**Background**

Our marine research group surveys the seabed from a ship that it shares. Towed sensors swing too much for sharp pictures and tie the ship to slow straight lines. We need a torpedo-shaped autonomous underwater vehicle, with a deck stand, which we will build for our own experiments at two a year. Our workshop mills, turns and welds. Its lathe takes work up to 300 mm across, and there is no money for moulds or press tools.

**Goals**

- Survey for 20 hours at 1 m/s, down to 3,000 m, and make 1.75 m/s for short runs against a current.
- Turn and pitch with no way on.
- Carry our 20 kg of sensors: two side-scan arrays, three echo sounders (up, ahead, down), Doppler log, camera with lamp, water probe, acoustic modem, and a navigation transceiver 200 mm across and 158 mm high.
- Come up unaided after a power failure, a leak or a dive past the depth limit.
- Let the crew reach all electronics and the battery on deck, with hand tools and the ship's crane.

**Constraints**

- Vehicle mass in air: at most 350 kg.
- Vehicle on its stand, aerials included: within 3.6 m long, 0.7 m wide and 1.2 m high.
- Lifting: 4,000 N as it leaves the sea, still full of water. The ship's shackle has a 13 mm pin. Steadying line at the nose: 1,000 N forward.
- Seawater of 1,020 to 1,030 kg/m³, near 2 °C at depth. Between dives the vehicle lies on an open deck.
- Cost aim: 80,000 euros a vehicle for made parts and workshop hours, without sensors, electronics and battery.

## Design

**What 3,000 m and 20 hours ask for**

Seawater at 3,000 m presses with 30 MPa. That load settles the hull, the housings and the thrusters.

For drag I take a coefficient of 0.2 on a 450 mm hull (0.159 m²). At 1 m/s that gives 0.5 × 1028 × 1² × 0.159 × 0.2 = 16 N, and at 1.75 m/s 50 N. Everything but the thrusters draws about 124 W. With some 50 W for propulsion the mean is 175 W, or 3.5 kWh in 20 hours. Twelve lithium-ion cells in series, 90 Ah at 3.6 V each, hold 3.9 kWh.

**A flooded hull round small dry housings**

One pressure hull of 450 mm would need a wall of about 34 mm to keep the stress near 210 MPa in aluminium. Two metres of it weigh about 250 kg, which leaves 100 kg for everything else, and our lathe can't turn it.

So the hull floods. Syntactic foam of 0.42 kg/l gives shape and lift, a welded frame carries the loads, and three 240 mm housings stay dry: payload forward, battery amidships, control aft. A moulded shell would need moulds, so 27 blocks between nose and tail are milled and screwed on. Many repeat: one stern block serves on all four sides.

The foam shrinks about 0.5% at depth. The blocks' screws therefore tighten on steel sleeves in wide holes, and only a rubber-faced washer presses the foam.

**Housings for 30 MPa**

The tube is 240 mm outside and 203.2 mm inside. Its thinnest loaded wall is at the seals, bored to 208 mm: 2 × 30 × 120² / (120² − 104²) = 241 MPa, without help from the plug inside. 6061 yields at about 276 MPa, which is too close. Titanium would do, but the cost aim rules it out for pieces this heavy. 7075-T6, hard anodised and guarded by zinc anodes, yields at about 500 MPa and has the strength.

All four tubes are 290 mm long. The battery housing joins two with a coupler, so one turning set-up and one drilling jig serve every tube. Each joint has two O-rings, and its screws sit on the wet side of them.

The lids are 48 mm thick, with about 180 MPa in bending. A port roughly doubles that locally, so the lids need a chamber test.

**Steering without way on**

Rudders do nothing at a standstill, and a bow tunnel would cut through foam and frame. I use three fixed, reversible thrusters at the tail, tilted 18°. Parallel to the hull, a side propeller would pull only 144 mm off the axis. Tilted, its lever about a point under the middle of the lifting rail is 1446 × sin 18° + 144 × cos 18° = 584 mm.

A thruster gives an estimated 68 N standing. The side pair, run against each other, turns the vehicle with up to 79 N m. The lower one pitches it with 68 × 0.615 = 42 N m, against a righting moment on survey of at most 298 × 9.81 × 0.011 = 32 N m. The price is some sideways drift in a turn on the spot.

**Thrusters full of oil**

In a dry pod, 30 MPa would push a 12 mm shaft inward with 3.4 kN, fifty times the thrust. An oil-filled pod avoids that. A spring of 100 N on a 70 mm piston holds the oil 0.26 bar over the sea, so the shaft seal sees almost no pressure.

At 1.75 m/s the pair delivers 50 × 1.75 = 88 W of useful power. With the tilt and half lost in the propellers, that is 92 W a shaft, or 0.84 N m at about 1,050 rpm. The bought motor is rated at 1.25 N m and drives the 178 mm propeller directly, with no gearbox. One 6000 bearing takes thrust ahead, and a pair of 6001 takes it astern.

**Going down, staying level, coming up**

A ballast pump for 30 MPa is costly and fails with the power. Two steel weights of about 7 kg hang on electromagnets instead. The vehicle dives about 5 kg heavy, drops one weight and surveys 1 kg light, then drops the other and rises 7.5 kg light (estimates). A magnet holds 350 N against about 100 N of weight and ejector spring, and lets go when power fails. The pair costs 6 W, or at most 120 Wh a mission. On deck, safety pins carry the weights.

Between 1,028 and 1,020 kg/m³, a displacement of 291 litres loses 2.3 kg of lift. Two stacks of steel trim plates, ahead of and behind the centre of gravity, allow an estimated 3.2 kg off and 5 kg on.

**Frame and lifting gear**

In the bow section and in the main section alike, four 63.5 mm angles of 6061 pass through slots in laser-cut ring frames, which place each other for welding. Most plate is 6.35 mm; the two lifting frames are 12.7 mm.

Eight 14 mm holes in the lifting rail take the ship's 13 mm pin and let the crew find the one that hangs the vehicle level. At a middle hole, 4,000 N bends the rail with 480 N m, or 56 MPa. From an end hole one lug takes up to 79%, about 3,150 N. Shackles would soon wear paint or anodising off aluminium, so the rail is bare titanium.

At the nose, 1,000 N puts about 70 MPa into the ring's cross bar. That ring is 389 mm across, too large for the lathe, so it is milled.

**Sensors, cables and bought parts**

Modem, transceiver, log, camera and lamp stand on plates between the angles. The side-scan arrays screw straight to the angles, the water probe has a plate in the bow, and the echo sounders sit in the nose cap. The navigation transceiver is taller than the foam is thick, so it gets a spun cover on the back. Motors, bearings, seals, connectors, magnets and battery modules are bought.

Wet cables pass the ring frames in rubber-lined corner notches, 29 mm clear for 22 mm plugs. Five cross the bow's joint and part there at in-line plugs.

**A stand that opens the vehicle**

The keel reaches 325 mm below the axis, so the stand holds the axis 345 mm up. It is welded from painted steel sections, with ash saddles. The bow unbolts and slides 524 mm forward on two bars. The battery needs 800 mm. Longer bars would add about 280 mm of stand for a rare job, since the battery is charged in place, so the crane lifts the bow away by two eye bolts.

Nothing else on the stand would carry the 60 kg battery housing as it leaves the frame, and in a sling it could swing or slip. So two ash cradles are stowed seat down behind the carriage's saddles, and are turned seat up on the same bolts once the bow is away. With the carriage locked 100 mm aft of its usual place, the housing slides 500 mm on to both cradles, and the carriage takes it the last 300 mm.

**Order of assembly and service**

Housings and thrusters are built and tested on the bench. The housings slide into the welded frames, the bow is bolted on, and the complete tail goes on with four nuts. Sensors, harness, foam, nose and rail follow. For service the payload housing comes out forward once the nose is off, and the control housing aft once the tail is off.

**Check against the brief**

- 3,000 m: to be tested in a chamber. The general stresses are within yield on paper, but those at the edges of ports and screw holes come close to it, and need a detailed calculation before that.
- 20 h at 1 m/s: 3.9 kWh against 3.5 kWh; to be tested, since cold takes capacity. The way down and up must come out of the same 0.4 kWh, and needs a sum.
- 1.75 m/s: to be tested.
- Turning and pitching at rest: torque suffices on paper; to be tested.
- Sensors: met, all 20 kg have places.
- Coming up unaided: to be tested at sea. A leak probe or the depth gauge also drops both weights, but 7.5 kg of lift bears only 7.3 litres of leaked water; how fast a leak it outruns must be worked out.
- Deck access: missed for the battery's modules, and for the fuses, protector and other switchgear on the shelf of the same stack. Every housing comes out with hand tools and the crane, and the carriage's cradles carry the 60 kg battery housing all the way out, which is to be tried. But its stack can't yet be opened and closed safely on deck, for want of the stand named below.
- Mass: met by estimate, about 300 kg (306 kg with both drop weights) of 350 kg.
- Size: met, 3.21 × 0.54 × 1.03 m on the stand, within 3.6 × 0.7 × 1.2 m.
- Lift and nose pull: to be proof-loaded. Rail and nose ring suffice on paper, at 56 and 70 MPa against yields of about 275 MPa; lugs, bolts and welds are not yet worked out.
- Water density: met by estimate at the surface, with 2.3 kg to come off and 3.2 kg that can; to be trimmed in a tank. Foam, housings and water all shrink at depth, so the lift there is still to be calculated.
- Open deck: not shown. The stand screws down, but the model has no lashings for the vehicle yet, and the battery's heat in the sun must be worked out.
- Cost: not costed; parts and hours have to be priced. Repeated blocks, one tube length, 7075 and flat plate serve it.

One weak spot remains. The battery stack stands out from its lid on three rods. Its 224 N acts 326 mm out, or 73 N m, while the springs' preload holds only about 34 N m. Inside coupler and dome the modules have only 0.5 mm of play, so the sag must be measured before closing. A sagging stack strains the live connections between its modules. Once closed in, its far end rests on the dome, but a prop under the open stack would bar the tubes' way, so the lid still needs a bench stand that holds the stack upright until the dome is on. It has to be worked out how the crew turns the 60 kg housing upright on a moving deck, how wide a foot keeps it there, and how the lid stands clear of its 72 mm connectors. The model doesn't yet have this bench stand.

design.py (build123d, millimetres) builds the pieces and their assembly, and ends with product, the parts list, where each made piece names the folder of its shop programs. Its other words: bodies: what moves as one, the first standing still; joins: how the copies of a body hold; joints: a tree, each at 0 in the pose drawn; after: joints that move first; holds_by: the pair that keeps a setting, or hand, or load; loose: taken away before the rest moves; stops: copies that meet at the end of a range; followers: pushed along until they touch; springs: their two ends; cables: drawn only; order: each copy with the way it comes from, and how far; show: about six seconds of the product at work; comes_out: pulls right out; yearly: how many are made in a year; spec: the ratings, loads, sizes and flows of such a product; drives: what moves each axis; balances: it walks, flies, swims or balances. Part 1 of 5:

FILE: design.py
"""Deep survey vehicle of the 3 m class, on its skid.

A flooded hull of syntactic foam blocks is screwed to a welded aluminium frame, which carries three pressure
housings. Three fixed, reversible thrusters on the tail plates drive and steer it. X runs aft from the tip of
the nose, Y to starboard, Z up.
"""
import collections
import functools
import math

from build123d import *


# In the sea (1.028 kg/l), with foam of 0.42 kg/l:
#   state     mass    lift      centre of gravity under that of buoyancy   lies
#   descent   306 kg  -5.1 kg   14 mm                                      47 degrees nose down
#   survey    298 kg  +1.2 kg   11 mm                                      within 2 degrees of level
#   ascent    291 kg  +7.5 kg    7 mm                                      level
# A trim plate weighs 0.8 kg in water and a tab 0.2 kg. Of the 7.4 kg fitted, 3.2 can come off and 5 more go on with the vehicle still level:
# one part in seven at the front stack, the rest aft. A tab sets the pitch by 3.3 degrees at the front and by 0.6 aft.
# At rated torque a thruster gives 68 N standing, and the side pair drives the vehicle at 2 m/s on 1200 rpm. At 1.1 m/s the battery lasts 20 h.

# ---------------------------------------------------------------- hull form
HULL_R = 225
AXIS_Z = 345  # the hull's axis over the floor
NOSE_R = 200  # the nose is part of a sphere, and a longer arc leads to the parallel body
BOW_END = 370
TAPER_START, TAPER_R, TAPER_ANGLE = 1900, 2750, 9
KNUCKLE_R, CONE_ANGLE, TIP_R = 1000, 18.5, 36
BULGE, BULGE_DROP, BULGE_RAMP = (1690, 2140), 36, 130  # the belly swells round the Doppler log
SEAM = 0.5  # each side of a joint between blocks: the sea floods through, and the air leaves

# ---------------------------------------------------------------- frame
PLATE, THICK_PLATE, TAIL_PLATE = 6.35, 12.7, 9.53
EDGE_BREAK = 0.3  # on both faces of the plates that a hand meets; it is milled, and not drawn
NOSE_RING = (147, 157)  # front and aft face of each frame
BOW_FRAME = (397, 397 + PLATE)
DECK_BEAM = (765, 765 + PLATE)
JOINT = 925  # the bow section unbolts here and is drawn off on the skid's carriage
FORE_LIFT = (1136, 1136 + THICK_PLATE)
MID_FRAME = (1289, 1289 + PLATE)
AFT_LIFT = (1619, 1619 + THICK_PLATE)
TAPER_FRAME = (2157, 2157 + PLATE)
TAIL_FLANGE = (2332, 2332 + PLATE)
CORE = 130  # half width of the square over the four stringers
LEG = 63.5  # stringer angle
FIT, WELD_GAP = 0.3, 0.15  # play on each side in laser-cut slots; the jig holds a piece this near to the face that places it
FRAME_BORE = 246  # a housing rides on its chocks, 3 clear of the metal
CABLE_WAY, CABLE_WAY_R, LINER_T = 32, 140, 1.5  # a rubber-lined notch in each corner of the frames
LANE_R, LANE_STEP = 127, 9.5  # the cables' places in these notches
LINE_PLUGS_X, LINE_PLUG_D, LINE_PLUG_L = (706, 832), 15.5, 60  # the cables that cross the bow's joint part at these
CLIP_T, CLIP_W, CLIP_REACH = 1, 12, 16  # a P-clip holds each inside a stringer
BOLT_R, END_BOLT = 150, 100  # frame bolts: on the sides, and in the corners at the tail
JOINT_BOLTS_Y, JOINT_SIDES = (-50, 50), (0, 90, 270)  # the bow's bolts lie under deck and flanks, which come off on the skid
BOW_EYE_X, BOW_EYE_D, BOW_EYE_H, BOW_EYE_COLLAR = 530, 36, 36, 20  # two M8 eye bolts over the bow's centre of gravity
BOW_FRAME_R = 205  # the bow shell laps over this frame below the deck
BOW_VENT_D, BOW_VENTS = 5, [(y, 157) for y in (-34, 34)]  # the bow shell's air leaves past the mast
SILL_Z, SILL_T = 104, 3.04
NOSE_ROD_D, NOSE_RODS = 25.4, [(y, z) for y in (-145, 145) for z in (-42, 42)]
SPIGOT_R, SPIGOT_BORE_R, SPIGOT = 176, 164, 20  # on both sides of the nose ring
NOSE_WINDOW_R, NOSE_BAR = 135, 56
NOSE_SCREWS_X, NOSE_SCREWS, NOSE_JIG = (136, 168), range(30, 360, 60), 3  # the drill jig stands this far off the slope
NOSE_BUSH_D, NOSE_BUSHES_L = 12.7, (11, 20)  # the screws clamp these bushes, on which cap and shell slide as they shrink
SHELL_SCREW_X, SHELL_SCREWS = 386, (25, 60, 120, 155, 205, 335)
SHELL_LUG_W, SHELL_LUG_L = 19.05, 22
ANODE_D, ANODE_H, NOSE_ANODE_Y, TAIL_ANODE_Z = 56, 20, 95, 88
ANODE_PLATES_X, ANODE_PLATE_L = (790, 1720), 64  # welded into the port side of the bow frame and of the main frame
TAIL_BOLT_SQUARE, TAIL_BOLT_ROOM = 8.5, (24, 5)  # the flange holds its bolts by their square necks, and the tail halves keep them in
MOUNT_L, MOUNT_HOLE, MOUNT_BORE = 140, 55, 30  # the plates that carry sensors
EYE_ROD, EYE_Y, EYE_TIP, EYE_THREAD = 11.112, 36, -66, 50
TAIL_EYE_W, TAIL_EYE_Y, TAIL_EYE_TIP = 8, 20, 2975
RAIL_Z, RAIL_SHOULDER, RAIL_OVERHANG, RAIL_TOP = (232, 305), 258, 18, (1232, 1540)
RAIL_HOLE, RAIL_HOLES, RAIL_PITCH, RAIL_HOLE_Z = 14, 8, 39, 285
RAIL_PIN_HOLE = 11.5  # on M10 pins: the play takes up 1.5 of error in the welded frame
LUG_W, LUG_PIN_Z, LUG_TOP = 28, 248, 261
LUG_FOOT, LUG_Z, LUG_BOLTS_Z, LUG_BOLT_HOLE = 162, 218, (174, 198), 8.4  # a lug sits astride its frame, on two through bolts in double shear

# ---------------------------------------------------------------- foam blocks
BOW_DECK = (BOW_FRAME[1] + SEAM, DECK_BEAM[0] - SEAM)
HATCH = (DECK_BEAM[1] + SEAM, JOINT - PLATE - SEAM)
BOW_FLANK = (BOW_FRAME[1], sum(DECK_BEAM) / 2 - SEAM)
HATCH_FLANK = (sum(DECK_BEAM) / 2 + SEAM, HATCH[1])
BOW_BELLY = (BOW_DECK[0], HATCH[1])
FORE_BAY = (JOINT + PLATE + SEAM, FORE_LIFT[0] - SEAM)
SHORT_BAY = (FORE_LIFT[1] + SEAM, MID_FRAME[0] - SEAM)
MID_BAY = (MID_FRAME[1] + SEAM, AFT_LIFT[0] - SEAM)
AFT_BAY = (AFT_LIFT[1] + SEAM, TAPER_FRAME[0] - SEAM)
STERN_BAY = (TAPER_FRAME[1] + SEAM, TAIL_FLANGE[0] - SEAM)
SCREW_Y = 88  # two rows of screws in each block
DECK_SCREWS, HATCH_SCREWS = (495, 690), (848,)
FLANK_SCREWS, HATCH_FLANK_SCREWS = (415, 495, 580, 665, 752), (785, 905)
FORE_SCREWS, SHORT_SCREWS, MID_SCREWS, STERN_SCREWS = (1033,), (1218,), (1367, 1548), (2245,)
AFT_SCREWS, AFT_FLANK_SCREWS = (1700, 2130), (1700, 2085)
BOW_BELLY_SCREWS, MID_BELLY_SCREWS = (515, *HATCH_SCREWS), (1315, 1486)  # clear of the trim plates and of the weights
BLOCK_SEAT, BLOCK_BORE, FLANK_SEAT, FLANK_BORE = 166, 19, 191, 15
# The foam shrinks 0.5% at depth. Each M6 screw is tightened to 4 N m on a steel sleeve, and only its washer's rubber face presses the foam.
FOAM_HOLE, BUSH_HOLE, SLEEVE_D, SLEEVE_WALL, RING_PLAY = 10.5, 12.8, 7.938, 0.8, 1.3  # RING_PLAY: between the nose's closed rings and their metal
WASHER_T, PAD_T, BLOCK_WASHER, FLANK_WASHER = 1.6, 1, 16, 13  # the rubber face is 1.5 thick, and squeezed to PAD_T
RELIEF_L, RELIEF_W, RELIEF_H = 28, 40, 38  # in a block's end, over a bolt's head
LUG_NOTCH, LUG_RELIEF_L, LUG_RELIEF_Z = 36, 60, 209  # in the deck round a rail lug, and under the skin round its bolts
FLOAT_X, FLOAT_STEPS, FLOAT_NOTCH = (2178, 2323), [(128, 36), (72, 50)], (27, 60)  # widths and depths; the notch clears a tail anode
POCKET_W, POCKET_H, POCKET_R, CABLE_ROOM = 136, 30, 10, 70  # over a sensor's foot and its cable
SHELL_BORE_R, CAP_ROOM_R, CAP_ROOM_X = 166, 120, 85
EYE_SLOT = (84, 12)  # the cap backs the eye up against a pull from the side
NOSE_VENT_D, NOSE_VENT_X, NOSE_FLOOD = 10, 116, (52, 128)  # the cap's air leaves behind the upper sounder; the sea enters on both sides of it
SHELL_DRAIN_D, SHELL_DRAINS = 8, (202, 338)  # beside the lower screws, from the gap round the nose ring
MAST_SLOT_W, MAST_SLOT_END = 25, 447
TAIL_DUCT_W, TAIL_DUCT_H, TAIL_DUCT_END = 64, 27, 2750  # cable way in the tail cone
TAIL_SLOT_X, TAIL_SLOT_W, TAIL_WELL = 2480, 18, (2615, 2770, 30)  # for the upright plates and their cables
TAIL_GROOVE_X, TAIL_GROOVE_W, TAIL_GROOVE_H = 2672, 44, 16  # the side thrusters' cables come in here
TAIL_BOLTS, TAIL_SEAT = [(x, s * y) for x, y in ((2400, 100), (2590, 66)) for s in (-1, 1)], 32

# ---------------------------------------------------------------- fin: height, leading edge, trailing edge, thickness
FIN_ROWS = [(0, 2462, 2836, 72), (232, 2462, 2851, 72), (254, 2469, 2852, 72), (274, 2487, 2854, 71), (402, 2662, 2862, 62)]
FIN_FOIL = [(0, 0), (0.03, 0.4), (0.12, 0.76), (0.34, 1), (0.6, 0.85), (0.82, 0.5), (1, 0.12)]  # along the chord, of the half thickness
FIN_ROOT = [(2450, 164.5), (2495, 153), (2880, 24)]  # just clear of the tail cone's ridge
SPAR = [(2495, 0), (2495, 225), (2580, 300), (2680, 300), (2680, 0)]
SPAR_WINDOW = (2528, 2648), (60, 220)  # lightens the tail
FIN_SCREW_Z, FIN_SCREW_SEAT = 180, 8
FLASHER_X, FLASHER_D, FLASHER_H = 2733, 40, 60
FIN_AERIAL_X, FIN_AERIAL_D, FIN_AERIAL_H = 2800, 16, 50
FIN_UNIT_PLAY, FIN_UNIT_SCREW, FIN_UNIT_WALL = 0.15, 30, 7  # a screw from starboard holds each of the two, so that it can be changed
FIN_DUCT_X, FIN_DUCT_W, FIN_DUCT_H, FIN_DUCT_TOP = 2733, 22, 9, 300  # the two halves leave 22 x 18, which an in-line plug passes

# ---------------------------------------------------------------- sensors: stations along the hull
PLUG_D, PLUG_HOLE = 22, 24  # a unit's cable is moulded to its plug, so each hole on its way lets that pass
STEM_D, STEM_PITCH, STEM_L = 25, 1.5, 15  # and so does the thread of a unit that screws in
MAST_X, MAST_ROWS = 430, [(22, 222), (11, 262), (24, 307), (20, 362), (5, 506)]  # diameter, top
MAST_SCREW_Y, MAST_RELIEF = 21, (20, 80)  # its foot is screwed to the bow frame; the deck leaves room for that and for the vents
MODEM_X, MODEM_D = 636, 80
ANTENNA_X, ANTENNA_D = 2011, 200
COVER_T = 1.9
COVER_VENT_D, DOME_VENT_R, CAP_VENT_R = 4, 42, 52  # lets the air out as the vehicle dives
DOME_Z, DOME_R, DOME_RIM_R, DOME_CORNER = (205, 266), 62, 77, 24
CAP_Z, CAP_R, CAP_CORNER = (172, 290), 123, 28
SWITCH_X, SWITCH_D, SWITCH_H = 1700, 50, 66  # in a well of the starboard flank
KEY_THREAD, KEY_PITCH, KEY_STEM = 16, 2, 10  # the magnet key screws into the switch
DECK_SOCKET_X, SWITCH_WELL, DECK_SOCKET_WELL = 1775, 60, 70  # for charging and data, beside the switch
PEDESTAL_D, PEDESTAL_H = 38.1, 38  # brings the socket's sleeve to 15 under the skin, with 24 round it for the fingers
PROBE_X, PROBE_D, PROBE_PLATE_L = 270, 30, 50  # the water probe's cell stands out in the flow on the starboard bow
CAMERA_X, CAMERA_D, CAMERA_H = 845, 90, 88
LAMP_X, LAMP_D, LAMP_H = 1725, 70, 88
LOG_X, LOG_D, LOG_H = 1950, 130, 122
WEIGHTS_X, MAGNET_D, MAGNET_H = (643, 1402), 80, 34
WEIGHT_TOP_D, WEIGHT_D, WEIGHT_H, WEIGHT_SEAT = 148, 170, 48, 4  # it passes between hull and guide bar; the magnet's face sits in it
WELL_FLARE, WELL_GAP = 20, 4  # weight and well widen alike, so the gap grows as the weight leaves
POLE_SHIM, EJECTOR_L, EJECTOR_STROKE, EJECTOR_SINK = 0.1, 22, 3, 0.4  # with the shim a magnet holds about 350 N and lets go cleanly; the plunger pushes with 32 N
WEIGHT_Z = CORE + MAGNET_H + POLE_SHIM - WEIGHT_SEAT
SAFETY_PIN_D, SAFETY_PIN_Z, PIN_BUSH_D, PIN_BUSH_WALL, PIN_BUSH_Y = 8, 180, 12.7, 2.2, (60, 125)  # across each well and through its weight
VEE_R, VEE_ANGLE, VEE_FLOOR, PIN_LEAD_IN = 7.3, 35, 58, 1.2  # the bushes stand into two vees of the weight, which turn it into line with the pin from 14 degrees off
FINGER_D, FINGER_DEPTH, FINGERS_X = 22, 15, (35, 61)  # under a weight, for two fingers of each hand; their row lies along the hull
HAND_W, HAND_Y, HAND_Z, HAND_RIB, HAND_RIB_Z = 95, 40, 150, 32, 192  # two ways for the hands into the descent weight's well, 95 high over the carriage
FOOT_T, GLAND_Z, GLAND_L = 8, 20, 14
SONAR_X, SONAR_Z, SONAR_SCREWS = (1880, 2105), (-104, -42), (1905, 2068)
TRIM_X, TRIM_PLATES, TRIM_TABS = (452, 1548), (5, 3), (3, 2)  # a stack on each side of the centre of gravity: the plates fitted, and the tabs on each port stud
TRIM_L, TRIM_W, TRIM_CORNER, TRIM_HOLE, TRIM_STUD_L, TRIM_TAB_W = 92, 204, 8, 7.5, 72, 50  # each stack takes nine plates
SOUNDERS = [(50, 42), (17, 5), (-25, -30)]  # place on the nose's sphere, and where each looks, in degrees over the axis
SOUNDER_D, SOUNDER_H, COLLAR_D, COLLAR_H, COLLAR_PROUD, SOUNDER_SCREW = 72, 30, 86, 38, 2, 17
SOUNDER_WAY_D, SOUNDER_WAY_H = 50, 96
FOLD_X, FOLD_PITCH, FOLD_Y = 183, 38, 100  # each sounder's cable has over 300 to spare, folded in the bow shell

# ---------------------------------------------------------------- pressure housings, for 30 MPa
HOUSING_R, TUBE_L, TUBE_BORE_R = 120, 290, 101.6
SEAL_R, MOUTH_R, MOUTH_L, PLUG_L, PLUG_BORE_R = 104, 105.5, 17, 38, 88
PLUG_PLAY = 0.06  # on the radius: the middle of H8/f7
SEAL_GROOVES, SEAL_GROOVE_W, SEAL_GROOVE_R, SEAL_CORD = (23, 30.5), 4.3, 101.25, 3.5  # NBR of 90 Shore, squeezed 21%
LID_T, LID_FLOOR, LID_TAP, COUPLER_T = 24, 48, 15, 20
DOME_SKIRT, DOME_KNUCKLE, DOME_CROWN_ANGLE = 8, 45, 22
DOME_LEAD_ANGLE, DOME_LEAD_L, DOME_LEAD_ROUNDS = 18, 8, (0.8, 3)  # ISO 3601-2 lead-in, rounded at both ends: it takes the tray's O-ring from 1.5 off centre
JOINT_SCREW_Z, JOINT_SCREWS, JOINT_SCREW_SINK, JOINT_TAP = 9, (45, 135, 225, 315), 1, 8  # 7 of wall stays under each hole
PORT_D, PORT_PITCH = 15.875, 1.411  # 5/8-18 UNF bulkhead connectors
PORTS = [(32, a) for a in (90, 210, 330)] + [(72, 22.5 + 45 * k) for k in range(8)]  # radius, angle
CONNECTOR_H = 72
VALVE_PORT = (42, 270)  # the relief valve opens at 0.7 bar, a tenth of what the screws of the joints hold
LID_ANODE_R, LID_ANODE_D = 98, 36
STRAP_R, STRAP_W, STRAP_T = 100, 26, 4.76
CHOCKS_X, CHOCK_T, CHOCK_SCREW, CHOCK_PLAY = (430, 630, 970, 1085, 1340, 1595, 1935, 2108), 20, 82, 0.5  # at both ends of each housing, and along the battery's way in
TRAY_T, TRAY_L, TRAY_W, TRAY_Y, TRAY_BEND_R = 4.76, 262, 173, -13, 6  # held at both ends, a loaded tray sags 0.05 and first rings at about 80 Hz
TRAY_EAR_Y, TRAY_EAR_W, TRAY_EAR_H, TRAY_EAR_HOLE, TRAY_NOTCH = 76, 17, 30, 20, 28
TRAY_FLANGE_W, TRAY_FLANGE_SCREW = 152, (68, -15)  # at the far end, for the ring
TRAY_RING_R, TRAY_RING_BORE_R, TRAY_RING_T, TRAY_RING_GROOVE_R = 87.7, 64, 11, 85.1  # its O-ring, squeezed 17%, takes up the play in the dome
PACK_D, PACK_H, PACKS, PACK_ROD_R, PACK_RODS = 175, 72, 6, 78, (90, 210, 330)
PACK_HOLE, PACK_LEAD_X, PACK_FLAT, POLE_D, POLE_H = 10, -36, 82, 8, 12
SENSE_WAY_X, SENSE_WAY_W, SENSE_PLUG_X, SENSE_PLUG_W, SENSE_PLUG_Z = -72, 24, -79.5, 20, (48, 60)  # a groove along each module, with the socket for its cell taps and thermistor
SENSE_LEAD_X, SENSE_LEAD_PITCH = -83.5, 3.4  # the leads lie side by side over the plugs
DISC_STACK = 5.3  # nine disc springs, 7.65 high when free, press each rod's end with 290 N, and with 230 N when the cold has shrunk the stack
SHELF_T, SHELF_GAP, SHELF_HOLE, SPACER_D = 10, 100, 30, 12.7
BOARD_T, STANDOFF, BOARD_EDGE = 1.6, 8, 5
POWER_BOARD, EMERGENCY_BOARD = (138, 60, 150), (203, 58, 110)  # place on the tray, length, width
POWER_INLET, POWER_OUTLET_X = (17, -24), -15
POWER_OUTLETS = {"first driver": -52, "second driver": 0, "third driver": 52, "converter": 26, "payload": -26}
EMERGENCY_OUTLETS = {"descent magnet": (-8, -42), "ascent magnet": (13, -42), "flasher": (-8, 42), "beacon": (13, 42)}
EMERGENCY_INLETS = {"control leak": (16, -15), "battery leak": (-22, -23), "payload leak": (-22, 22), "depth gauge": (23, 18)}
DEPTH_OUTLET = (23, 31)  # on the emergency board, for the autopilot
# Bought modules: length, width, height, and their places as (x, y, side of the tray or shelf)
DRIVER, DRIVER_AT = (56, 44, 22), [(66, y, 1) for y in (-52, 0, 52)]
NAVIGATOR, NAVIGATOR_AT = (80, 70, 45), [(84, 0, -1)]
AUTOPILOT, AUTOPILOT_AT = (90, 90, 24), [(192, 0, -1)]
CONVERTER, CONVERTER_AT = (50, 28, 14), [(70, 60, -1)]
LEAK_PROBE = (20, 10, 16)  # each ends 4 over the floor of its tube, at the forward end, where the water gathers in a dive
BRACKET_T, BRACKET_H, BRACKET_SHOULDER, BRACKET_WINDOW, BRACKET_SCREW_Y = 10, 69, (68, 45), (100, 40), 60
CONTROL_BRACKET_X, PAYLOAD_BRACKET_X = 220, 42
SONAR_UNIT, SONAR_UNIT_AT = (170, 120, 40), [(135, 0, 1)]
COMPUTER, COMPUTER_AT = (130, 96, 32), [(135, 0, -1)]
CONTACTOR, CONTACTOR_AT = (44, 36, 48), [(0, 45, -1)]
FUSE, FUSE_AT = (44, 22, 24), [(49, 0, -1)]
PROTECTOR, PROTECTOR_AT = (90, 36, 20), [(0, -42, -1)]
CHARGE_GUARD, CHARGE_GUARD_AT = (24, 20, 20), [(55, 26, -1)]
PRECHARGER, PRECHARGER_AT = (30, 22, 20), [(-55, 22, -1)]
MODULE_EAR, MODULE_EAR_T = 8, 3

# ---------------------------------------------------------------- thrusters: along each pod from the centre of its nose
POD_X, POD_TILT, SIDE_POD_R, KEEL_POD_R = 2645, 18, 205, 238
POD_R, POD_TUBE, POD_END = 38, (4, 138), 181
POD_BORE_R, POD_MOUTH_R, POD_PLUG_R = 35.025, 35.3, 34.98
POD_WEB, POD_SCREWS_Z, POD_SCREWS = (48, 60), (9, 133), (30, 150, 270)
POD_GLAND_Z, POD_GLAND_SEAT, OIL_HOLE_R = 71, 36.5, 22
PISTON, SPRING_SEAT, SPRING_D, SPRING_WIRE, SPRING_FREE = (20, 36), (-22, 25), 38, 3, 77  # 100 N: the oil stands 0.26 bar over the sea, with 46 ml in reserve
POD_SEAL_W, POD_SEAL_R, POD_SEAL_CORD, POD_SEALS_Z = 3.3, 32.9, 2.5, (28.5, 120.5)  # squeezed 15%
STATOR_Z, STATOR_D, STATOR_BORE, STACK, WINDING, AIR_GAP, ROTOR_BORE = 110, 70, 51, 18, 5, 0.6, 40
FRONT_BEARING_Z, AFT_BEARINGS_Z, BEARING_W, SHAFT_SEAL_Z = 51, (122, 130), 8, 178
SHAFT_R, SHAFT_END, DRIVE_PIN_Z, DRIVE_PIN_D = 5.985, 230, 185.7, 3
SHAFT_SEATS_R = (5.005, 6.005)  # k5, for the 6000 and 6001 bearings
SHAFT_ANODE_D, SHAFT_ANODE_H, SHAFT_ANODE_TAP = 20, 16, 10  # a zinc cap behind the propeller's nut
HUB_R, HUB, HUB_WEB = 15, (183, 211), 3
PROPELLER_PITCH, BLADES, BLADE_Z, BLADE_EDGE, BLADE_CAMBER, BLADE_ROOT = 135, 3, 197, 1.2, 3.8, 2.1
BLADE_ROWS = [(9, 17, 7), (16, 16, 5.8), (24, 16, 5), (35, 20.5, 4.2), (50, 29, 3.6), (65, 35, 3), (77, 32, 2.6), (85, 22, 2.3), (89, 9, 2)]  # radius, chord, thickness
PROPELLER_ROOM, PROPELLER_ROOM_Z = 98, 176
CLAMP_SEAT_R = 37.5  # the clamps lie in a shallow groove, whose shoulders take the thrust
CLAMP_LAND, CLAMP_RELIEF = 2.5, 0.6  # a clamp's feet touch the plate only at their outer edges
CLAMP_Z, CLAMP_T, CLAMP_FOOT, CLAMP_W, CLAMP_SCREW_X, CLAMP_SCREWS_Z = (90, 126), 4, 8, 57, 50, (9, 27)
WING = [(2470, 158), (2640, 268), (2850, 272), (2935, 262)]  # outline of a side plate: station, distance from the axis
KEEL = [(2495, 0), (2495, 170), (2560, 325), (2930, 325)]
STABILISER_END = 2872
STABILISER_TAB, KEEL_TABS, SPAR_TAB = (80, 160), [(2505, 2555), (2690, 2760)], (2580, 2665)
TAB_RELIEF = 0.5  # the tabs of keel and spar end this far inside the stabiliser, so each seats on its own shoulders only
TAIL_OPENING = 100
STABILISER_WINDOW = (2360, 2480), (-70, 70)  # lightens the tail

# ---------------------------------------------------------------- skid
SKID, SKID_Y, CHANNEL_W, CHANNEL_H, CHANNEL_T = (-238, 2420), 168, 76.2, 31.75, 4.76
SKID_FOOT, SKID_FOOT_T = 25.4, 3.175
FOOT_HOLES_X, FOOT_HOLE_Y, RAIL_SPARE_HOLE_X = (241, 592, 1015), 15, 100  # the feet screw to a deck, both ways from their middle
CROSS_X, CROSS_L, CROSS_LEG, CROSS_SCREWS_Y = (-176, 985), 404, 57.15, (152, 184)
BAR_D, BAR_Y, BAR_Z = 38.1, 112, 66
BUSH_D, BUSH_FLANGE_D, BUSH_FLANGE = 45, 52, 8
BUSH_BARB, BUSH_BARB_L = 0.4, 3.5  # it snaps in behind the plate
CARRIAGE, CARRIAGE_Y, CARRIAGE_Z, CARRIAGE_SIDE_Z = (355, 845), 156, (36, 112), (48, 100)
CARRIAGE_SADDLES_X, SADDLES_X, TAIL_SADDLE_X = (362, 740), (1222, 1612), 2280  # their front faces
SADDLE_T, SADDLE_W, SADDLE_SHOULDER, SADDLE_HORN, SADDLE_LAND = 50, 194, 125, (150, 128), 8
CARRIAGE_SADDLE_Z, CARRIAGE_SADDLE_SHOULDER, CARRIAGE_SADDLE_HORN = 90, 114, 122
BEARER_LEG, BEARER_L, SADDLE_SCREW = 31.75, 400, (150, 22)
CARRIAGE_SCREW = (60, 104)
CRADLE_T, CRADLE_BOLT, CRADLE_SEAT_R, CRADLE_WASHER_T = 20, (115, 132), 122, 2  # the seat lies just under the battery housing on its chocks
CRADLE_SIDE = [(130, -23), (130, 20), (88, 44), (88, 119)]  # seat down, it passes between the guide bars
CHEEK_L, CHEEK_H, CHEEK_HOLE = 195, 45, 12

# ---------------------------------------------------------------- standard threads: pitch, and clearance hole
PITCH = {3: 0.5, 4: 0.7, 5: 0.8, 6: 1, 8: 1.25, 10: 1.5, 12: 1.75}
CLEAR = {3: 3.4, 4: 4.5, 5: 5.5, 6: 6.6, 8: 9, 10: 11, 12: 13.5}
UP = (Align.CENTER, Align.CENTER, Align.MIN)
DOWN = (Align.CENTER, Align.CENTER, Align.MAX)
QUARTERS = (0, 90, 180, 270)  # about the hull's axis: deck, port, belly, starboard


def sin(degrees):
    return math.sin(math.radians(degrees))


def cos(degrees):
    return math.cos(math.radians(degrees))


def polar(radius, degrees):
    return radius * cos(degrees), radius * sin(degrees)


def span(pair):
    return pair[1] - pair[0]


def middle(pair):
    return (pair[0] + pair[1]) / 2


# ================================================================ the hull's meridian
BOW_R = ((BOW_END - NOSE_R) ** 2 + HULL_R ** 2 - NOSE_R ** 2) / (2 * (HULL_R - NOSE_R))
NOSE_END = NOSE_R - NOSE_R * (BOW_END - NOSE_R) / (BOW_R - NOSE_R)
TAPER_END = TAPER_START + TAPER_R * sin(TAPER_ANGLE)
KNUCKLE = (TAPER_END - KNUCKLE_R * sin(TAPER_ANGLE), HULL_R - TAPER_R + (TAPER_R - KNUCKLE_R) * cos(TAPER_ANGLE))
CONE_START = (KNUCKLE[0] + KNUCKLE_R * sin(CONE_ANGLE), KNUCKLE[1] + KNUCKLE_R * cos(CONE_ANGLE))
CONE_END = CONE_START[0] + (CONE_START[1] - TIP_R * cos(CONE_ANGLE)) * cos(CONE_ANGLE) / sin(CONE_ANGLE)
TIP_CENTRE = CONE_END - TIP_R * sin(CONE_ANGLE)
HULL_END = TIP_CENTRE + TIP_R
# Where each stretch ends, and its arc (centre and radius), or None where it is straight
MERIDIAN = [(NOSE_END, (NOSE_R, 0, NOSE_R)), (BOW_END, (BOW_END, HULL_R - BOW_R, BOW_R)), (TAPER_START, None),
            (TAPER_END, (TAPER_START, HULL_R - TAPER_R, TAPER_R)), (CONE_START[0], (*KNUCKLE, KNUCKLE_R)),
            (CONE_END, None), (HULL_END, (TIP_CENTRE, 0, TIP_R))]


def hull_r(x):
    """The hull's radius at station x."""
    arc = next((arc for end, arc in MERIDIAN if x <= end), MERIDIAN[-1][1])
    if arc:
        return arc[1] + math.sqrt(max(arc[2] ** 2 - (x - arc[0]) ** 2, 0))
    return HULL_R if x <= TAPER_START else CONE_START[1] - (x - CONE_START[0]) * sin(CONE_ANGLE) / cos(CONE_ANGLE)


def hull_section(bay):
    """Half the hull's outline over a bay, measured from the bay's front."""
    stations = [bay[0], *(end for end, _ in MERIDIAN if bay[0] + 0.01 < end < bay[1] - 0.01), bay[1]]
    with BuildSketch(mode=Mode.PRIVATE) as section:
        with BuildLine():
            for a, b in zip(stations, stations[1:]):
                points = [(x - bay[0], round(hull_r(x), 9)) for x in (a + (b - a) * k / 8 for k in range(9))]
                if b == BOW_END:
                    Spline(*points)
                elif next(arc for end, arc in MERIDIAN if (a + b) / 2 <= end):
                    ThreePointArc(*points[::4])
                else:
                    Line(*points[::8])
            Line((0, 0), (span(bay), 0))
            for x in bay:
                if hull_r(x) > 0.01:
                    Line((x - bay[0], 0), (x - bay[0], round(hull_r(x), 9)))
        make_face()
    return section.sketch


# ================================================================ features that many pieces share
def plain(at, along, d, depth, countersink=None):
    hole = {"at": tuple(at), "along": tuple(along), "d": d, "depth": depth}
    return hole | {"countersink": countersink} if countersink else hole


def tapped(at, along, thread, depth, pitch=None):
    """A thread of that depth; the drill goes three pitches further."""
    pitch = pitch or PITCH[thread]
    hole = plain(at, along, round(thread - pitch + 0.01, 1), depth + 3 * pitch) | {"tap": thread, "tap_depth": depth}
    return hole if pitch == PITCH.get(thread) else hole | {"pitch": pitch}


def sunk(at, along, thread, depth, below=0.0):
    """A hole for an ISO 10642 screw whose head lies that far below the face."""
    return plain(at, along, CLEAR[thread], depth, round(2.24 * thread + 2 * below, 2))


def drill(holes):
    """Cuts the holes from the piece that is being built."""
    cutters = []
    for hole in holes:
        r, depth = hole["d"] / 2, hole["depth"]
        rim = [(r, -0.5), (r, depth)]
        if "tap" in hole:
            rim = [(hole["tap"] / 2, -0.5), (hole["tap"] / 2, hole["tap_depth"]), (r, hole["tap_depth"]), (r, depth)]
        if "countersink" in hole:
            rim = [(hole["countersink"] / 2 + 4, -4), (r, hole["countersink"] / 2 - r), (r, depth)]
        section = Face(Wire.make_polygon([(x, 0, z) for x, z in [(0, rim[0][1]), *rim, (0, depth)]]))
        cutters.append(Plane(hole["at"], z_dir=hole["along"]) * Solid.revolve(section, 360, Axis.Z))
    add(cutters, mode=Mode.SUBTRACT)


def bore(x, y, z, d, height):
    """Cuts a flat-bottomed round hole upward from z."""
    with Locations((x, y, z)):
        Cylinder(d / 2, height, align=UP, mode=Mode.SUBTRACT)


def pocket(xs, ys, zs, corner):
    """Cuts a milled pocket with round upright corners."""
    with BuildSketch(Plane.XY.offset(zs[0]), mode=Mode.PRIVATE) as outline:
        with Locations((middle(xs), middle(ys))):
            RectangleRounded(span(xs), span(ys), corner)
    extrude(outline.sketch, span(zs), mode=Mode.SUBTRACT)


def arc_middle(a, b, radius):
    """The middle of the arc from a to b; a positive radius bulges to the right."""
    dx, dy, chord = b[0] - a[0], b[1] - a[1], math.dist(a[:2], b[:2])
    rise = math.copysign(abs(radius) - math.sqrt(max(radius ** 2 - chord ** 2 / 4, 0)), radius) / chord
    return (a[0] + b[0]) / 2 + dy * rise, (a[1] + b[1]) / 2 - dx * rise


def rounded_corner(a, b, c, radius):
    """Both ends of the arc that rounds the corner b of a profile from a to c."""
    back, on = ((Vector(end) - Vector(b)).normalized() for end in (a, c))
    run = radius / math.tan(math.radians(back.get_angle(on) / 2))
    start, end = (Vector(b) + way * run for way in (back, on))
    return [(start.X, start.Y), (end.X, end.Y, math.copysign(radius, on.cross(back).Z))]


def turned(outside, inside=()):
    """The section of a round piece. Both lists run along Z as (radius, z), or (radius, z, R) at the end of an arc."""
    inside = inside or [(0, outside[0][1]), (0, outside[-1][1])]
    with BuildSketch(Plane.XZ, mode=Mode.PRIVATE) as section:
        with BuildLine():
            ends = [(outside[k][:2], inside[k][:2]) for k in (0, -1)]
            for a, b in [*zip(outside, outside[1:]), *zip(inside, inside[1:]), *ends]:
                if len(b) > 2:
                    ThreePointArc(a[:2], arc_middle(a, b, b[2]), b[:2])
                elif math.dist(a[:2], b) > 1e-6:
                    Line(a[:2], b)
        make_face()
    return section.sketch


def groove(grooves):
    """Cuts outside grooves, given as (radius of the floor, z, width)."""
    for radius, z, width in grooves:
        revolve(turned([(radius + 6, z), (radius + 6, z + width)], [(radius, z), (radius, z + width)]), Axis.Z, mode=Mode.SUBTRACT)


def stepped(rows, start=0):
    """The outside of a stepped round piece, from rows of (diameter, top)."""
    bottoms = [start, *(top for _, top in rows)]
    return [point for (d, top), bottom in zip(rows, bottoms) for point in ((d / 2, bottom), (d / 2, top))]


def shape(points):
    """A flat outline through the points."""
    face = Face(Wire.make_polygon([(x, y, 0) for x, y in points]))
    return face if face.normal_at().Z > 0 else Face(Wire.make_polygon([(x, y, 0) for x, y in points[::-1]]))


# ================================================================ skin: painted syntactic foam
# Each block is built as it lies on the deck, from its front face on the hull's axis.
def wedge(length):
    """The room of one of a bay's four blocks: over the core, between two seams at 45 degrees."""
    gap, far = SEAM / cos(45), HULL_R + BULGE_DROP + 20
    outline = shape([(gap - CORE, CORE), (CORE - gap, CORE), (far - gap, far), (gap - far, far)])
    return Solid.extrude(Plane.YZ * outline, (length, 0, 0))


def both_rows(stations):
    return [(x, y) for x in stations for y in (-SCREW_Y, SCREW_Y)]


def screw_seats(bay, screws, seat=BLOCK_SEAT, d=BLOCK_BORE, hole=FOAM_HOLE):
    for x, y in screws:
        bore(x - bay[0], y, SILL_Z, hole, HULL_R)
        bore(x - bay[0], y, seat, d, HULL_R)


def end_relief(x, length=RELIEF_L, y=0):
    pocket((x - length, x + length), (y - RELIEF_W / 2, y + RELIEF_W / 2), (CORE, CORE + RELIEF_H), POCKET_R)


def bolt_reliefs(bay, station):
    """Room at one end of a block: for the bolts of the bow's joint, or for the bolt of a strap."""
    for y in JOINT_BOLTS_Y if abs(station - JOINT) < RELIEF_L else (0,):
        end_relief(station - bay[0], y=y)


def lug_relief(bay, frame):
    """Room at one end of a deck block: a notch for a rail lug's cheek, and a pocket under the skin for its bolts."""
    x = middle(frame) - bay[0]
    for length, top in ((LUG_NOTCH, HULL_R + 1), (LUG_RELIEF_L, LUG_RELIEF_Z)):
        pocket((x - length / 2, x + length / 2), (-LUG_NOTCH / 2, LUG_NOTCH / 2), (CORE, top), POCKET_R)


def foot_pocket(x, front, aft):
    pocket((x - front, x + aft), (-POCKET_W / 2, POCKET_W / 2), (CORE, CORE + POCKET_H), POCKET_R)


def well_r(z):
    """The radius of a weight's well at that distance from the hull's axis."""
    return WEIGHT_TOP_D / 2 + WELL_GAP + max(z - WEIGHT_Z, 0) * sin(WELL_FLARE) / cos(WELL_FLARE)


def pin_bush_holes(x):
    mouth = math.ceil(math.sqrt(HULL_R ** 2 - (SAFETY_PIN_Z - PIN_BUSH_D / 2) ** 2))
    return [plain((x, side * mouth, SAFETY_PIN_Z), (0, -side, 0), BUSH_HOLE, mouth - well_r(WEIGHT_Z)) for side in (-1, 1)]


def weight_well(x):
    well = revolve(turned([(well_r(z), z) for z in (SILL_Z, WEIGHT_Z, HULL_R + 1)]), Axis.Z, mode=Mode.PRIVATE)
    with Locations((x, 0, 0)):
        add(well, mode=Mode.SUBTRACT)
    foot_pocket(x, 0, MAGNET_D / 2 + CABLE_ROOM)
    drill(pin_bush_holes(x))


def hand_ways(x):
    """From starboard into a weight's well, on both sides of the rib that carries the pin's bush."""
    for start in (x - HAND_RIB / 2 - HAND_W, x + HAND_RIB / 2):
        pocket((start, start + HAND_W), (-HULL_R, -HAND_Y), (HAND_Z, HULL_R + 1), POCKET_R)
    pocket((x - HAND_RIB, x + HAND_RIB), (-HULL_R, -HAND_Y), (HAND_RIB_Z, HULL_R + 1), POCKET_R)


def trim_well(x):
    """Open below: the plates come off their studs and out to the side while the vehicle lies on its skid."""
    half_l, half_w = TRIM_L / 2 + 2, TRIM_W / 2 + 2
    front = x - half_l if x - half_l > POCKET_R else -RELIEF_L  # no thin wall is left at a block's end
    pocket((front, x + half_l), (-half_w, half_w), (CORE, HULL_R + 1), POCKET_R)


def plain_block(bay, screws, reliefs=()):
    with BuildPart() as block:
        revolve(hull_section(bay), Axis.X)
        add(wedge(span(bay)), mode=Mode.INTERSECT)
        screw_seats(bay, screws)
        for x in reliefs:
            bolt_reliefs(bay, x)
    return block.part


def deck_block(bay, screws, frame, reliefs=()):
    """It lies against a lifting frame."""
    with BuildPart() as block:
        add(plain_block(bay, both_rows(screws), reliefs))
        lug_relief(bay, frame)
    return block.part


def bow_block(bay, edge, screws):
    """A deck or belly block of the bow: it comes down over the stringers to the height of its edge."""
    with BuildPart() as block:
        revolve(hull_section(bay), Axis.X)
        split(bisect_by=Plane.XY.offset(edge))
        Box(2 * span(bay) + 2, 2 * CORE + SEAM, 2 * CORE, mode=Mode.SUBTRACT)
        screw_seats(bay, both_rows(screws))
    return block.part


def bow_flank(bay, screws, relief):
    with BuildPart() as block:
        revolve(hull_section(bay), Axis.X)
        with Locations((0, 0, CORE)):
            Box(2 * span(bay) + 2, 2 * (SILL_Z - SEAM), HULL_R, align=UP, mode=Mode.INTERSECT)
        screw_seats(bay, both_rows(screws), FLANK_SEAT, FLANK_BORE)
        bolt_reliefs(bay, relief)
    return block.part


def radial_holes(x, origin, angles, d, floor, mouth=None):
    """Holes from the skin toward the hull's axis, down to the radius floor; the angles run from starboard over the deck."""
    mouth = mouth or hull_r(x) + NOSE_JIG
    return [plain((x - origin, *polar(mouth, a)), (0, *polar(-1, a)), d, mouth - floor) for a in angles]


def nose_bush_holes(x, origin):
    return radial_holes(x, origin, NOSE_SCREWS, BUSH_HOLE, SPIGOT_R - 2)


def sounder_plane(place, look):
    """At a sounder's face; its Z points into the nose."""
    way = Vector(cos(look), 0, -sin(look))
    return Plane(Vector(NOSE_R - NOSE_R * cos(place), 0, NOSE_R * sin(place)) - way * COLLAR_PROUD, (0, 1, 0), way)


NOSE_VENT_WAY, NOSE_FLOOD_X = sounder_plane(*SOUNDERS[0]).z_dir, NOSE_R - math.sqrt(NOSE_R ** 2 - math.hypot(*NOSE_FLOOD) ** 2) - 2 * NOSE_JIG
NOSE_CAP_HOLES = nose_bush_holes(NOSE_SCREWS_X[0], 0) + [
    plain(Vector(NOSE_VENT_X, 0, hull_r(NOSE_VENT_X)) - NOSE_VENT_WAY * NOSE_JIG, NOSE_VENT_WAY, NOSE_VENT_D, SPIGOT + NOSE_JIG),
    *(plain((NOSE_FLOOD_X, side * NOSE_FLOOD[0], NOSE_FLOOD[1]), (1, 0, 0), NOSE_VENT_D, NOSE_RING[0] - SPIGOT + NOSE_JIG - NOSE_FLOOD_X) for side in (-1, 1))]


def make_nose_cap():
    with BuildPart() as cap:
        revolve(hull_section((0, NOSE_RING[0])), Axis.X)
        for radius, x in ((SPIGOT_R + RING_PLAY, NOSE_RING[0] - SPIGOT - 1), (CAP_ROOM_R, CAP_ROOM_X)):
            with Locations(Plane.YZ.offset(x)):
                Cylinder(radius, NOSE_R, align=UP, mode=Mode.SUBTRACT)
        with BuildSketch(Plane.YZ):
            SlotOverall(*EYE_SLOT)
        extrude(amount=NOSE_RING[0], mode=Mode.SUBTRACT)
        for sounder in SOUNDERS:
            with Locations(sounder_plane(*sounder).offset(COLLAR_H)):
                Cylinder(COLLAR_D / 2 + 0.15, 2 * COLLAR_H, align=DOWN, mode=Mode.SUBTRACT)
                Cylinder(SOUNDER_WAY_D / 2, SOUNDER_WAY_H - COLLAR_H, align=UP, mode=Mode.SUBTRACT)
        drill(NOSE_CAP_HOLES)
    return cap.part


BOW_SHELL = (NOSE_RING[1], BOW_FRAME[1])
SHELL_SEATS = radial_holes(SHELL_SCREW_X, BOW_SHELL[0], SHELL_SCREWS, FLANK_BORE, FLANK_SEAT)
BOW_SHELL_HOLES = [*nose_bush_holes(NOSE_SCREWS_X[1], BOW_SHELL[0]), *radial_holes(NOSE_SCREWS_X[1], BOW_SHELL[0], SHELL_DRAINS, SHELL_DRAIN_D, SPIGOT_R - 2),
                   *radial_holes(SHELL_SCREW_X, BOW_SHELL[0], SHELL_SCREWS, FOAM_HOLE, SHELL_BORE_R - 4, FLANK_SEAT)]
PROBE_HOLES = radial_holes(PROBE_X, BOW_SHELL[0], [0], PROBE_D + 4, SHELL_BORE_R - 4)


def make_bow_shell():
    lap = BOW_FRAME[0] - BOW_SHELL[0]
    with BuildPart() as shell:
        revolve(hull_section(BOW_SHELL), Axis.X)
        for radius, x, length in ((SHELL_BORE_R, 0, lap), (SPIGOT_R + RING_PLAY, 0, SPIGOT + 1), (BOW_FRAME_R + RING_PLAY, lap, PLATE)):
            with Locations(Plane.YZ.offset(x)):
                Cylinder(radius, length, align=UP, mode=Mode.SUBTRACT)
        with Locations((lap, 0, SILL_Z - SEAM)):  # the bow frame shows across the deck
            Box(2 * PLATE, 3 * HULL_R, HULL_R, align=(Align.MIN, Align.CENTER, Align.MIN), mode=Mode.SUBTRACT)
        drill(SHELL_SEATS + BOW_SHELL_HOLES + PROBE_HOLES)
    return shell.part


DECK_EDGE, BELLY_EDGE = SILL_Z + SILL_T + SEAM, SILL_Z + SEAM


def make_bow_deck():
    modem, mast = MODEM_X - BOW_DECK[0], MAST_X - BOW_DECK[0]
    with BuildPart() as deck:
        add(bow_block(BOW_DECK, DECK_EDGE, DECK_SCREWS))
        end_relief(0, mast + 20)
        pocket((-MAST_RELIEF[0], MAST_RELIEF[0]), (-MAST_RELIEF[1] / 2, MAST_RELIEF[1] / 2), (CORE, CORE + RELIEF_H), POCKET_R)
        pocket((-RELIEF_L, MAST_SLOT_END - BOW_DECK[0]), (-MAST_SLOT_W / 2, MAST_SLOT_W / 2), (CORE, HULL_R + 1), POCKET_R)
        for x, y in both_rows([BOW_EYE_X - BOW_DECK[0]]):
            bore(x, y, CORE, BOW_EYE_D + 4, BOW_EYE_H + 2)
        foot_pocket(modem, MODEM_D / 2 + CABLE_ROOM, MODEM_D / 2 + 4)
        bore(modem, 0, CORE, MODEM_D + 4, HULL_R)
        bore(modem, 0, DOME_Z[0] - 1, 2 * DOME_RIM_R + 6, HULL_R)
    return deck.part


def make_hatch():
    with BuildPart() as hatch:
        add(bow_block(HATCH, DECK_EDGE, HATCH_SCREWS))
        bolt_reliefs(HATCH, HATCH[1])
    return hatch.part


def make_bow_belly():
    camera = CAMERA_X - BOW_BELLY[0]
    with BuildPart() as belly:
        add(bow_block(BOW_BELLY, BELLY_EDGE, BOW_BELLY_SCREWS))
        weight_well(WEIGHTS_X[0] - BOW_BELLY[0])
        hand_ways(WEIGHTS_X[0] - BOW_BELLY[0])
        trim_well(TRIM_X[0] - BOW_BELLY[0])
        foot_pocket(camera, CAMERA_D / 2 + 6, CAMERA_D / 2 + 6)
        bore(camera, 0, CORE, CAMERA_D + 4, HULL_R)
    return belly.part


def make_bow_flank():
    return bow_flank(BOW_FLANK, FLANK_SCREWS, BOW_FLANK[0])


def make_hatch_flank():
    return bow_flank(HATCH_FLANK, HATCH_FLANK_SCREWS, HATCH_FLANK[1])


def make_fore_block():
    return plain_block(FORE_BAY, both_rows(FORE_SCREWS), FORE_BAY[:1])


def make_fore_deck():
    return deck_block(FORE_BAY, FORE_SCREWS, FORE_LIFT, FORE_BAY[:1])


def make_short_block():
    return plain_block(SHORT_BAY, both_rows(SHORT_SCREWS))


def make_short_deck():
    return deck_block(SHORT_BAY, SHORT_SCREWS, FORE_LIFT)


def make_mid_block():
    return plain_block(MID_BAY, both_rows(MID_SCREWS), MID_BAY[1:])


def make_mid_deck():
    return deck_block(MID_BAY, MID_SCREWS, AFT_LIFT)


def make_mid_belly():
    with BuildPart() as belly:
        add(plain_block(MID_BAY, both_rows(MID_BELLY_SCREWS)))
        weight_well(WEIGHTS_X[1] - MID_BAY[0])
        trim_well(TRIM_X[1] - MID_BAY[0])
    return belly.part


def make_aft_deck():
    antenna = ANTENNA_X - AFT_BAY[0]
    with BuildPart() as deck:
        add(deck_block(AFT_BAY, AFT_SCREWS, AFT_LIFT))
        foot_pocket(antenna, ANTENNA_D / 2 + CABLE_ROOM, 0)
        bore(antenna, 0, CORE, ANTENNA_D + 4, HULL_R)
        bore(antenna, 0, CAP_Z[0] - 1, 2 * CAP_R + 6, HULL_R)
    return deck.part


def aft_flank_screws(side):
    """side is 1 to port and -1 to starboard; the sonar takes the place of one screw."""
    return both_rows(AFT_FLANK_SCREWS[:1]) + [(AFT_FLANK_SCREWS[1], side * SCREW_Y)]


def aft_flank(side):
    with BuildPart() as flank:
        add(plain_block(AFT_BAY, aft_flank_screws(side), AFT_BAY))
        window = sorted((side * (SONAR_Z[0] - 1), side * (SONAR_Z[1] + 1)))
        pocket((SONAR_X[0] - 1 - AFT_BAY[0], SONAR_X[1] + 1 - AFT_BAY[0]), window, (CORE, HULL_R), POCKET_R)
    return flank.part


def make_port_flank():
    return aft_flank(1)


def make_starboard_flank():
    switch = SWITCH_X - AFT_BAY[0]
    with BuildPart() as flank:
        add(aft_flank(-1))
        foot_pocket(switch, SWITCH_D / 2, SWITCH_D / 2)
        bore(switch, 0, CORE, SWITCH_WELL, HULL_R)
        bore(DECK_SOCKET_X - AFT_BAY[0], 0, CORE, DECK_SOCKET_WELL, HULL_R)
    return flank.part


@functools.cache
def belly_bulge():
    """The aft belly without its holes: arcs from seam to seam that hang lower in the middle of the bay."""
    with BuildPart(mode=Mode.PRIVATE) as body:
        for k in range(22):
            x = AFT_BAY[0] - 1 + (span(AFT_BAY) + 2) * k / 21
            t = max(min((x - BULGE[0]) / BULGE_RAMP, (BULGE[1] - x) / BULGE_RAMP, 1), 0)
            edge, crown = hull_r(x) * cos(45), hull_r(x) + BULGE_DROP * t * t * (3 - 2 * t)
            radius = (edge ** 2 + (crown - edge) ** 2) / (2 * (crown - edge))
            with BuildSketch(Plane.YZ.offset(x - AFT_BAY[0])):
                with Locations((0, crown - radius)):
                    Circle(radius)
        loft()
        add(wedge(span(AFT_BAY)), mode=Mode.INTERSECT)
    return body.part


def make_aft_belly():
    lamp, log = LAMP_X - AFT_BAY[0], LOG_X - AFT_BAY[0]
    with BuildPart() as belly:
        add(belly_bulge())
        screw_seats(AFT_BAY, both_rows(AFT_SCREWS))
        foot_pocket(lamp, LAMP_D / 2 + 6, LAMP_D / 2 + 6)
        bore(lamp, 0, CORE, LAMP_D + 4, HULL_R)
        foot_pocket(log, LOG_D / 2 + 6, LOG_D / 2 + CABLE_ROOM)
        bore(log, 0, CORE + POCKET_H, LOG_D + 4, HULL_R)
    return belly.part

def make_stern_block():
    return plain_block(STERN_BAY, both_rows(STERN_SCREWS), STERN_BAY[:1])


def make_stern_float():
    """It is glued into a stern block, between the stringers, and lifts the tail, so that trim is left for the aft stack. Z runs inward."""
    end, (notch_l, notch_w) = span(FLOAT_X), FLOAT_NOTCH
    with BuildPart() as block:
        for width, depth in FLOAT_STEPS:
            Box(end, width, depth, align=(Align.MIN, Align.CENTER, Align.MIN))
        pocket((end - notch_l, end + notch_l), (-notch_w / 2, notch_w / 2), (0, CORE), POCKET_R)
    return block.part


TAIL = (TAIL_FLANGE[1] + SEAM, HULL_END)
TAIL_HEAD_HOLES = [plain((0, y, END_BOLT), (1, 0, 0), *TAIL_BOLT_ROOM) for y in (-END_BOLT, END_BOLT)]  # over the flange's bolts


@functools.cache
def tail_body():
    with BuildPart(mode=Mode.PRIVATE) as body:
        revolve(hull_section(TAIL), Axis.X, 180)
        split(bisect_by=Plane.XY.offset(TAIL_PLATE / 2))
    return body.part


def make_tail_half():
    x0, floor = TAIL[0], TAIL_PLATE / 2
    with BuildPart() as half:
        add(tail_body())
        pocket((-20, TAIL_DUCT_END - x0), (-TAIL_DUCT_W / 2, TAIL_DUCT_W / 2), (floor, floor + TAIL_DUCT_H), POCKET_R)
        groove_x = TAIL_GROOVE_X - x0
        pocket((groove_x - TAIL_GROOVE_W / 2, groove_x + TAIL_GROOVE_W / 2), (-HULL_R, HULL_R), (floor, floor + TAIL_GROOVE_H), POCKET_R)
        pocket((TAIL_SLOT_X - x0, span(TAIL) + 20), (-TAIL_SLOT_W / 2, TAIL_SLOT_W / 2), (0, HULL_R), TAIL_SLOT_W / 2 - 0.5)
        pocket((TAIL_WELL[0] - x0, TAIL_WELL[1] - x0), (-TAIL_WELL[2] / 2, TAIL_WELL[2] / 2), (0, HULL_R), POCKET_R)
        for x, y in TAIL_BOLTS:
            bore(x - x0, y, 0, FOAM_HOLE, HULL_R)
            bore(x - x0, y, TAIL_SEAT, BLOCK_BORE, HULL_R)
        drill(TAIL_HEAD_HOLES)
    return half.part


FIN_X, FIN_TOP = FIN_ROWS[0][1], FIN_ROWS[-1][0]


@functools.cache
def fin_body():
    """The fin's port half without its pockets, lying on its joint face: X from the leading edge, Y up the fin."""
    with BuildPart(mode=Mode.PRIVATE) as body:
        for height, lead, trail, thick in FIN_ROWS:
            foil = [(lead - FIN_X + (trail - lead) * u, thick / 2 * v) for u, v in FIN_FOIL]
            with BuildSketch(Plane.XZ.offset(-height)):
                with BuildLine():
                    add(Edge.make_spline([Vector(point) for point in foil], parameters=[math.sqrt(u) for u, _ in FIN_FOIL]))
                    Polyline(foil[-1], (foil[-1][0], 0), foil[0])
                make_face()
        loft(ruled=True)
        root = [(x - FIN_X, z) for x, z in FIN_ROOT]
        extrude(shape([*root, (root[-1][0], -1), (root[0][0], -1)]), HULL_R, both=True, mode=Mode.SUBTRACT)
    return body.part


def make_port_fin():
    duct, aerial, flasher = FIN_DUCT_X - FIN_X, FIN_AERIAL_X - FIN_X, FLASHER_X - FIN_X
    with BuildPart() as fin:
        add(fin_body())
        with BuildSketch():  # the socket for the spar
            add(shape([(x - FIN_X, z) for x, z in SPAR]))
            offset(amount=0.3, kind=Kind.INTERSECTION)
        extrude(amount=TAIL_PLATE / 2 + FIT, mode=Mode.SUBTRACT)
        for x, d, depth in ((flasher, FLASHER_D, FLASHER_H), (aerial, FIN_AERIAL_D, FIN_AERIAL_H)):
            half = d / 2 + FIN_UNIT_PLAY
            pocket((x - half, x + half), (FIN_TOP - depth - 6, FIN_TOP + 20), (0, half), 4)
        with BuildSketch():  # cable ducts
            fork = (duct, FIN_DUCT_TOP - 90)
            for a, b in (((duct, 0), (duct, FIN_TOP - FLASHER_H)), (fork, (aerial, FIN_DUCT_TOP)), ((aerial, FIN_DUCT_TOP), (aerial, FIN_TOP - FIN_AERIAL_H))):
                SlotCenterPoint(((a[0] + b[0]) / 2, (a[1] + b[1]) / 2), b, FIN_DUCT_W)
        extrude(amount=FIN_DUCT_H, mode=Mode.SUBTRACT)
        for end, width in ((SPAR[0][0] - FIN_X + 10, 5.6), (FIN_SCREW_SEAT, 12)):  # the screw that holds the fin down
            pocket((-20, end), (FIN_SCREW_Z - width / 2, FIN_SCREW_Z + width / 2), (0, width / 2), 1.6)
    return fin.part


FIN_UNIT_SEATS = [(x - FIN_X, FIN_TOP - FIN_UNIT_SCREW, -d / 2 - FIN_UNIT_WALL) for x, d in ((FLASHER_X, FLASHER_D), (FIN_AERIAL_X, FIN_AERIAL_D))]
FIN_UNIT_BORE = 8


def make_starboard_fin():
    with BuildPart() as fin:
        add(mirror(make_port_fin(), Plane.XY, mode=Mode.PRIVATE))
        for x, y, z in FIN_UNIT_SEATS:
            bore(x, y, z, CLEAR[4], FIN_UNIT_WALL)
            bore(x, y, z - 20, FIN_UNIT_BORE, 20)
    return fin.part


SLEEVES_L = {"Block sleeve": BLOCK_SEAT + PAD_T - CORE, "Flank sleeve": FLANK_SEAT + PAD_T - CORE, "Tail sleeve": TAIL_SEAT + PAD_T - TAIL_PLATE / 2}


def tube_piece(d, wall, length):
    with BuildPart() as tube:
        Cylinder(d / 2, length, align=UP)
        bore(0, 0, 0, d - 2 * wall, length)
    return tube.part


def make_block_sleeve():
    return tube_piece(SLEEVE_D, SLEEVE_WALL, SLEEVES_L["Block sleeve"])


def make_flank_sleeve():
    return tube_piece(SLEEVE_D, SLEEVE_WALL, SLEEVES_L["Flank sleeve"])


def make_tail_sleeve():
    return tube_piece(SLEEVE_D, SLEEVE_WALL, SLEEVES_L["Tail sleeve"])


def make_pin_bush():
    return tube_piece(PIN_BUSH_D, PIN_BUSH_WALL, span(PIN_BUSH_Y))


def bush_screw_hole(length):
    return [sunk((0, 0, length), (0, 0, -1), 5, length + 2)]


def nose_bush(length):
    with BuildPart() as bush:
        Cylinder(NOSE_BUSH_D / 2, length, align=UP)
        drill(bush_screw_hole(length))
    return bush.part


def make_cap_bush():
    return nose_bush(NOSE_BUSHES_L[0])


def make_shell_bush():
    return nose_bush(NOSE_BUSHES_L[1])


COLLAR_OUTSIDE = [(COLLAR_D / 2 - 5, 0), (COLLAR_D / 2, 5, 5), (COLLAR_D / 2, COLLAR_H - 1), (COLLAR_D / 2 - 1, COLLAR_H)]
COLLAR_INSIDE = [(SOUNDER_D / 2 + 0.65, 0), (SOUNDER_D / 2 + 0.15, 0.5), (SOUNDER_D / 2 + 0.15, SOUNDER_H), (PLUG_HOLE / 2, SOUNDER_H), (PLUG_HOLE / 2, COLLAR_H)]
COLLAR_HOLES = [plain((x, 0, COLLAR_H), (0, 0, -1), CLEAR[4], COLLAR_H - SOUNDER_H + 1) for x in (-SOUNDER_SCREW, SOUNDER_SCREW)]


def make_sounder_collar():
    with BuildPart() as collar:
        revolve(turned(COLLAR_OUTSIDE, COLLAR_INSIDE), Axis.Z)
        drill(COLLAR_HOLES)
    return collar.part


def cover_profile(radius, rim_radius, corner, height, lift=0.0):
    """A spun cover's inside, or lifted by the sheet's thickness its outside: Z runs from under the crown to the rim."""
    flare = math.degrees(math.atan2(rim_radius - radius, height - corner))
    knee = (radius - corner + (corner + lift) * cos(flare), corner - (corner + lift) * sin(flare))
    run = (height - corner + corner * sin(flare)) / cos(flare)
    return [(CLEAR[6] / 2, -lift), (radius - corner, -lift), (*knee, corner + lift), (knee[0] + run * sin(flare), knee[1] + run * cos(flare))]


DOME_COVER = (DOME_R - COVER_T, DOME_RIM_R - COVER_T, DOME_CORNER, span(DOME_Z) - COVER_T)
ANTENNA_COVER = (CAP_R - COVER_T, CAP_R - COVER_T + 1, CAP_CORNER, span(CAP_Z) - COVER_T)


def cover_vent(radius):
    return [plain((radius, 0, -COVER_T), (0, 0, 1), COVER_VENT_D, 4 * COVER_T)]


def spun_cover(sizes, vent_r):
    with BuildPart() as cover:
        revolve(turned(cover_profile(*sizes, COVER_T), cover_profile(*sizes)), Axis.Z)
        drill(cover_vent(vent_r))
    return cover.part


def make_modem_dome():
    return spun_cover(DOME_COVER, DOME_VENT_R)


def make_antenna_cap():
    return spun_cover(ANTENNA_COVER, CAP_VENT_R)
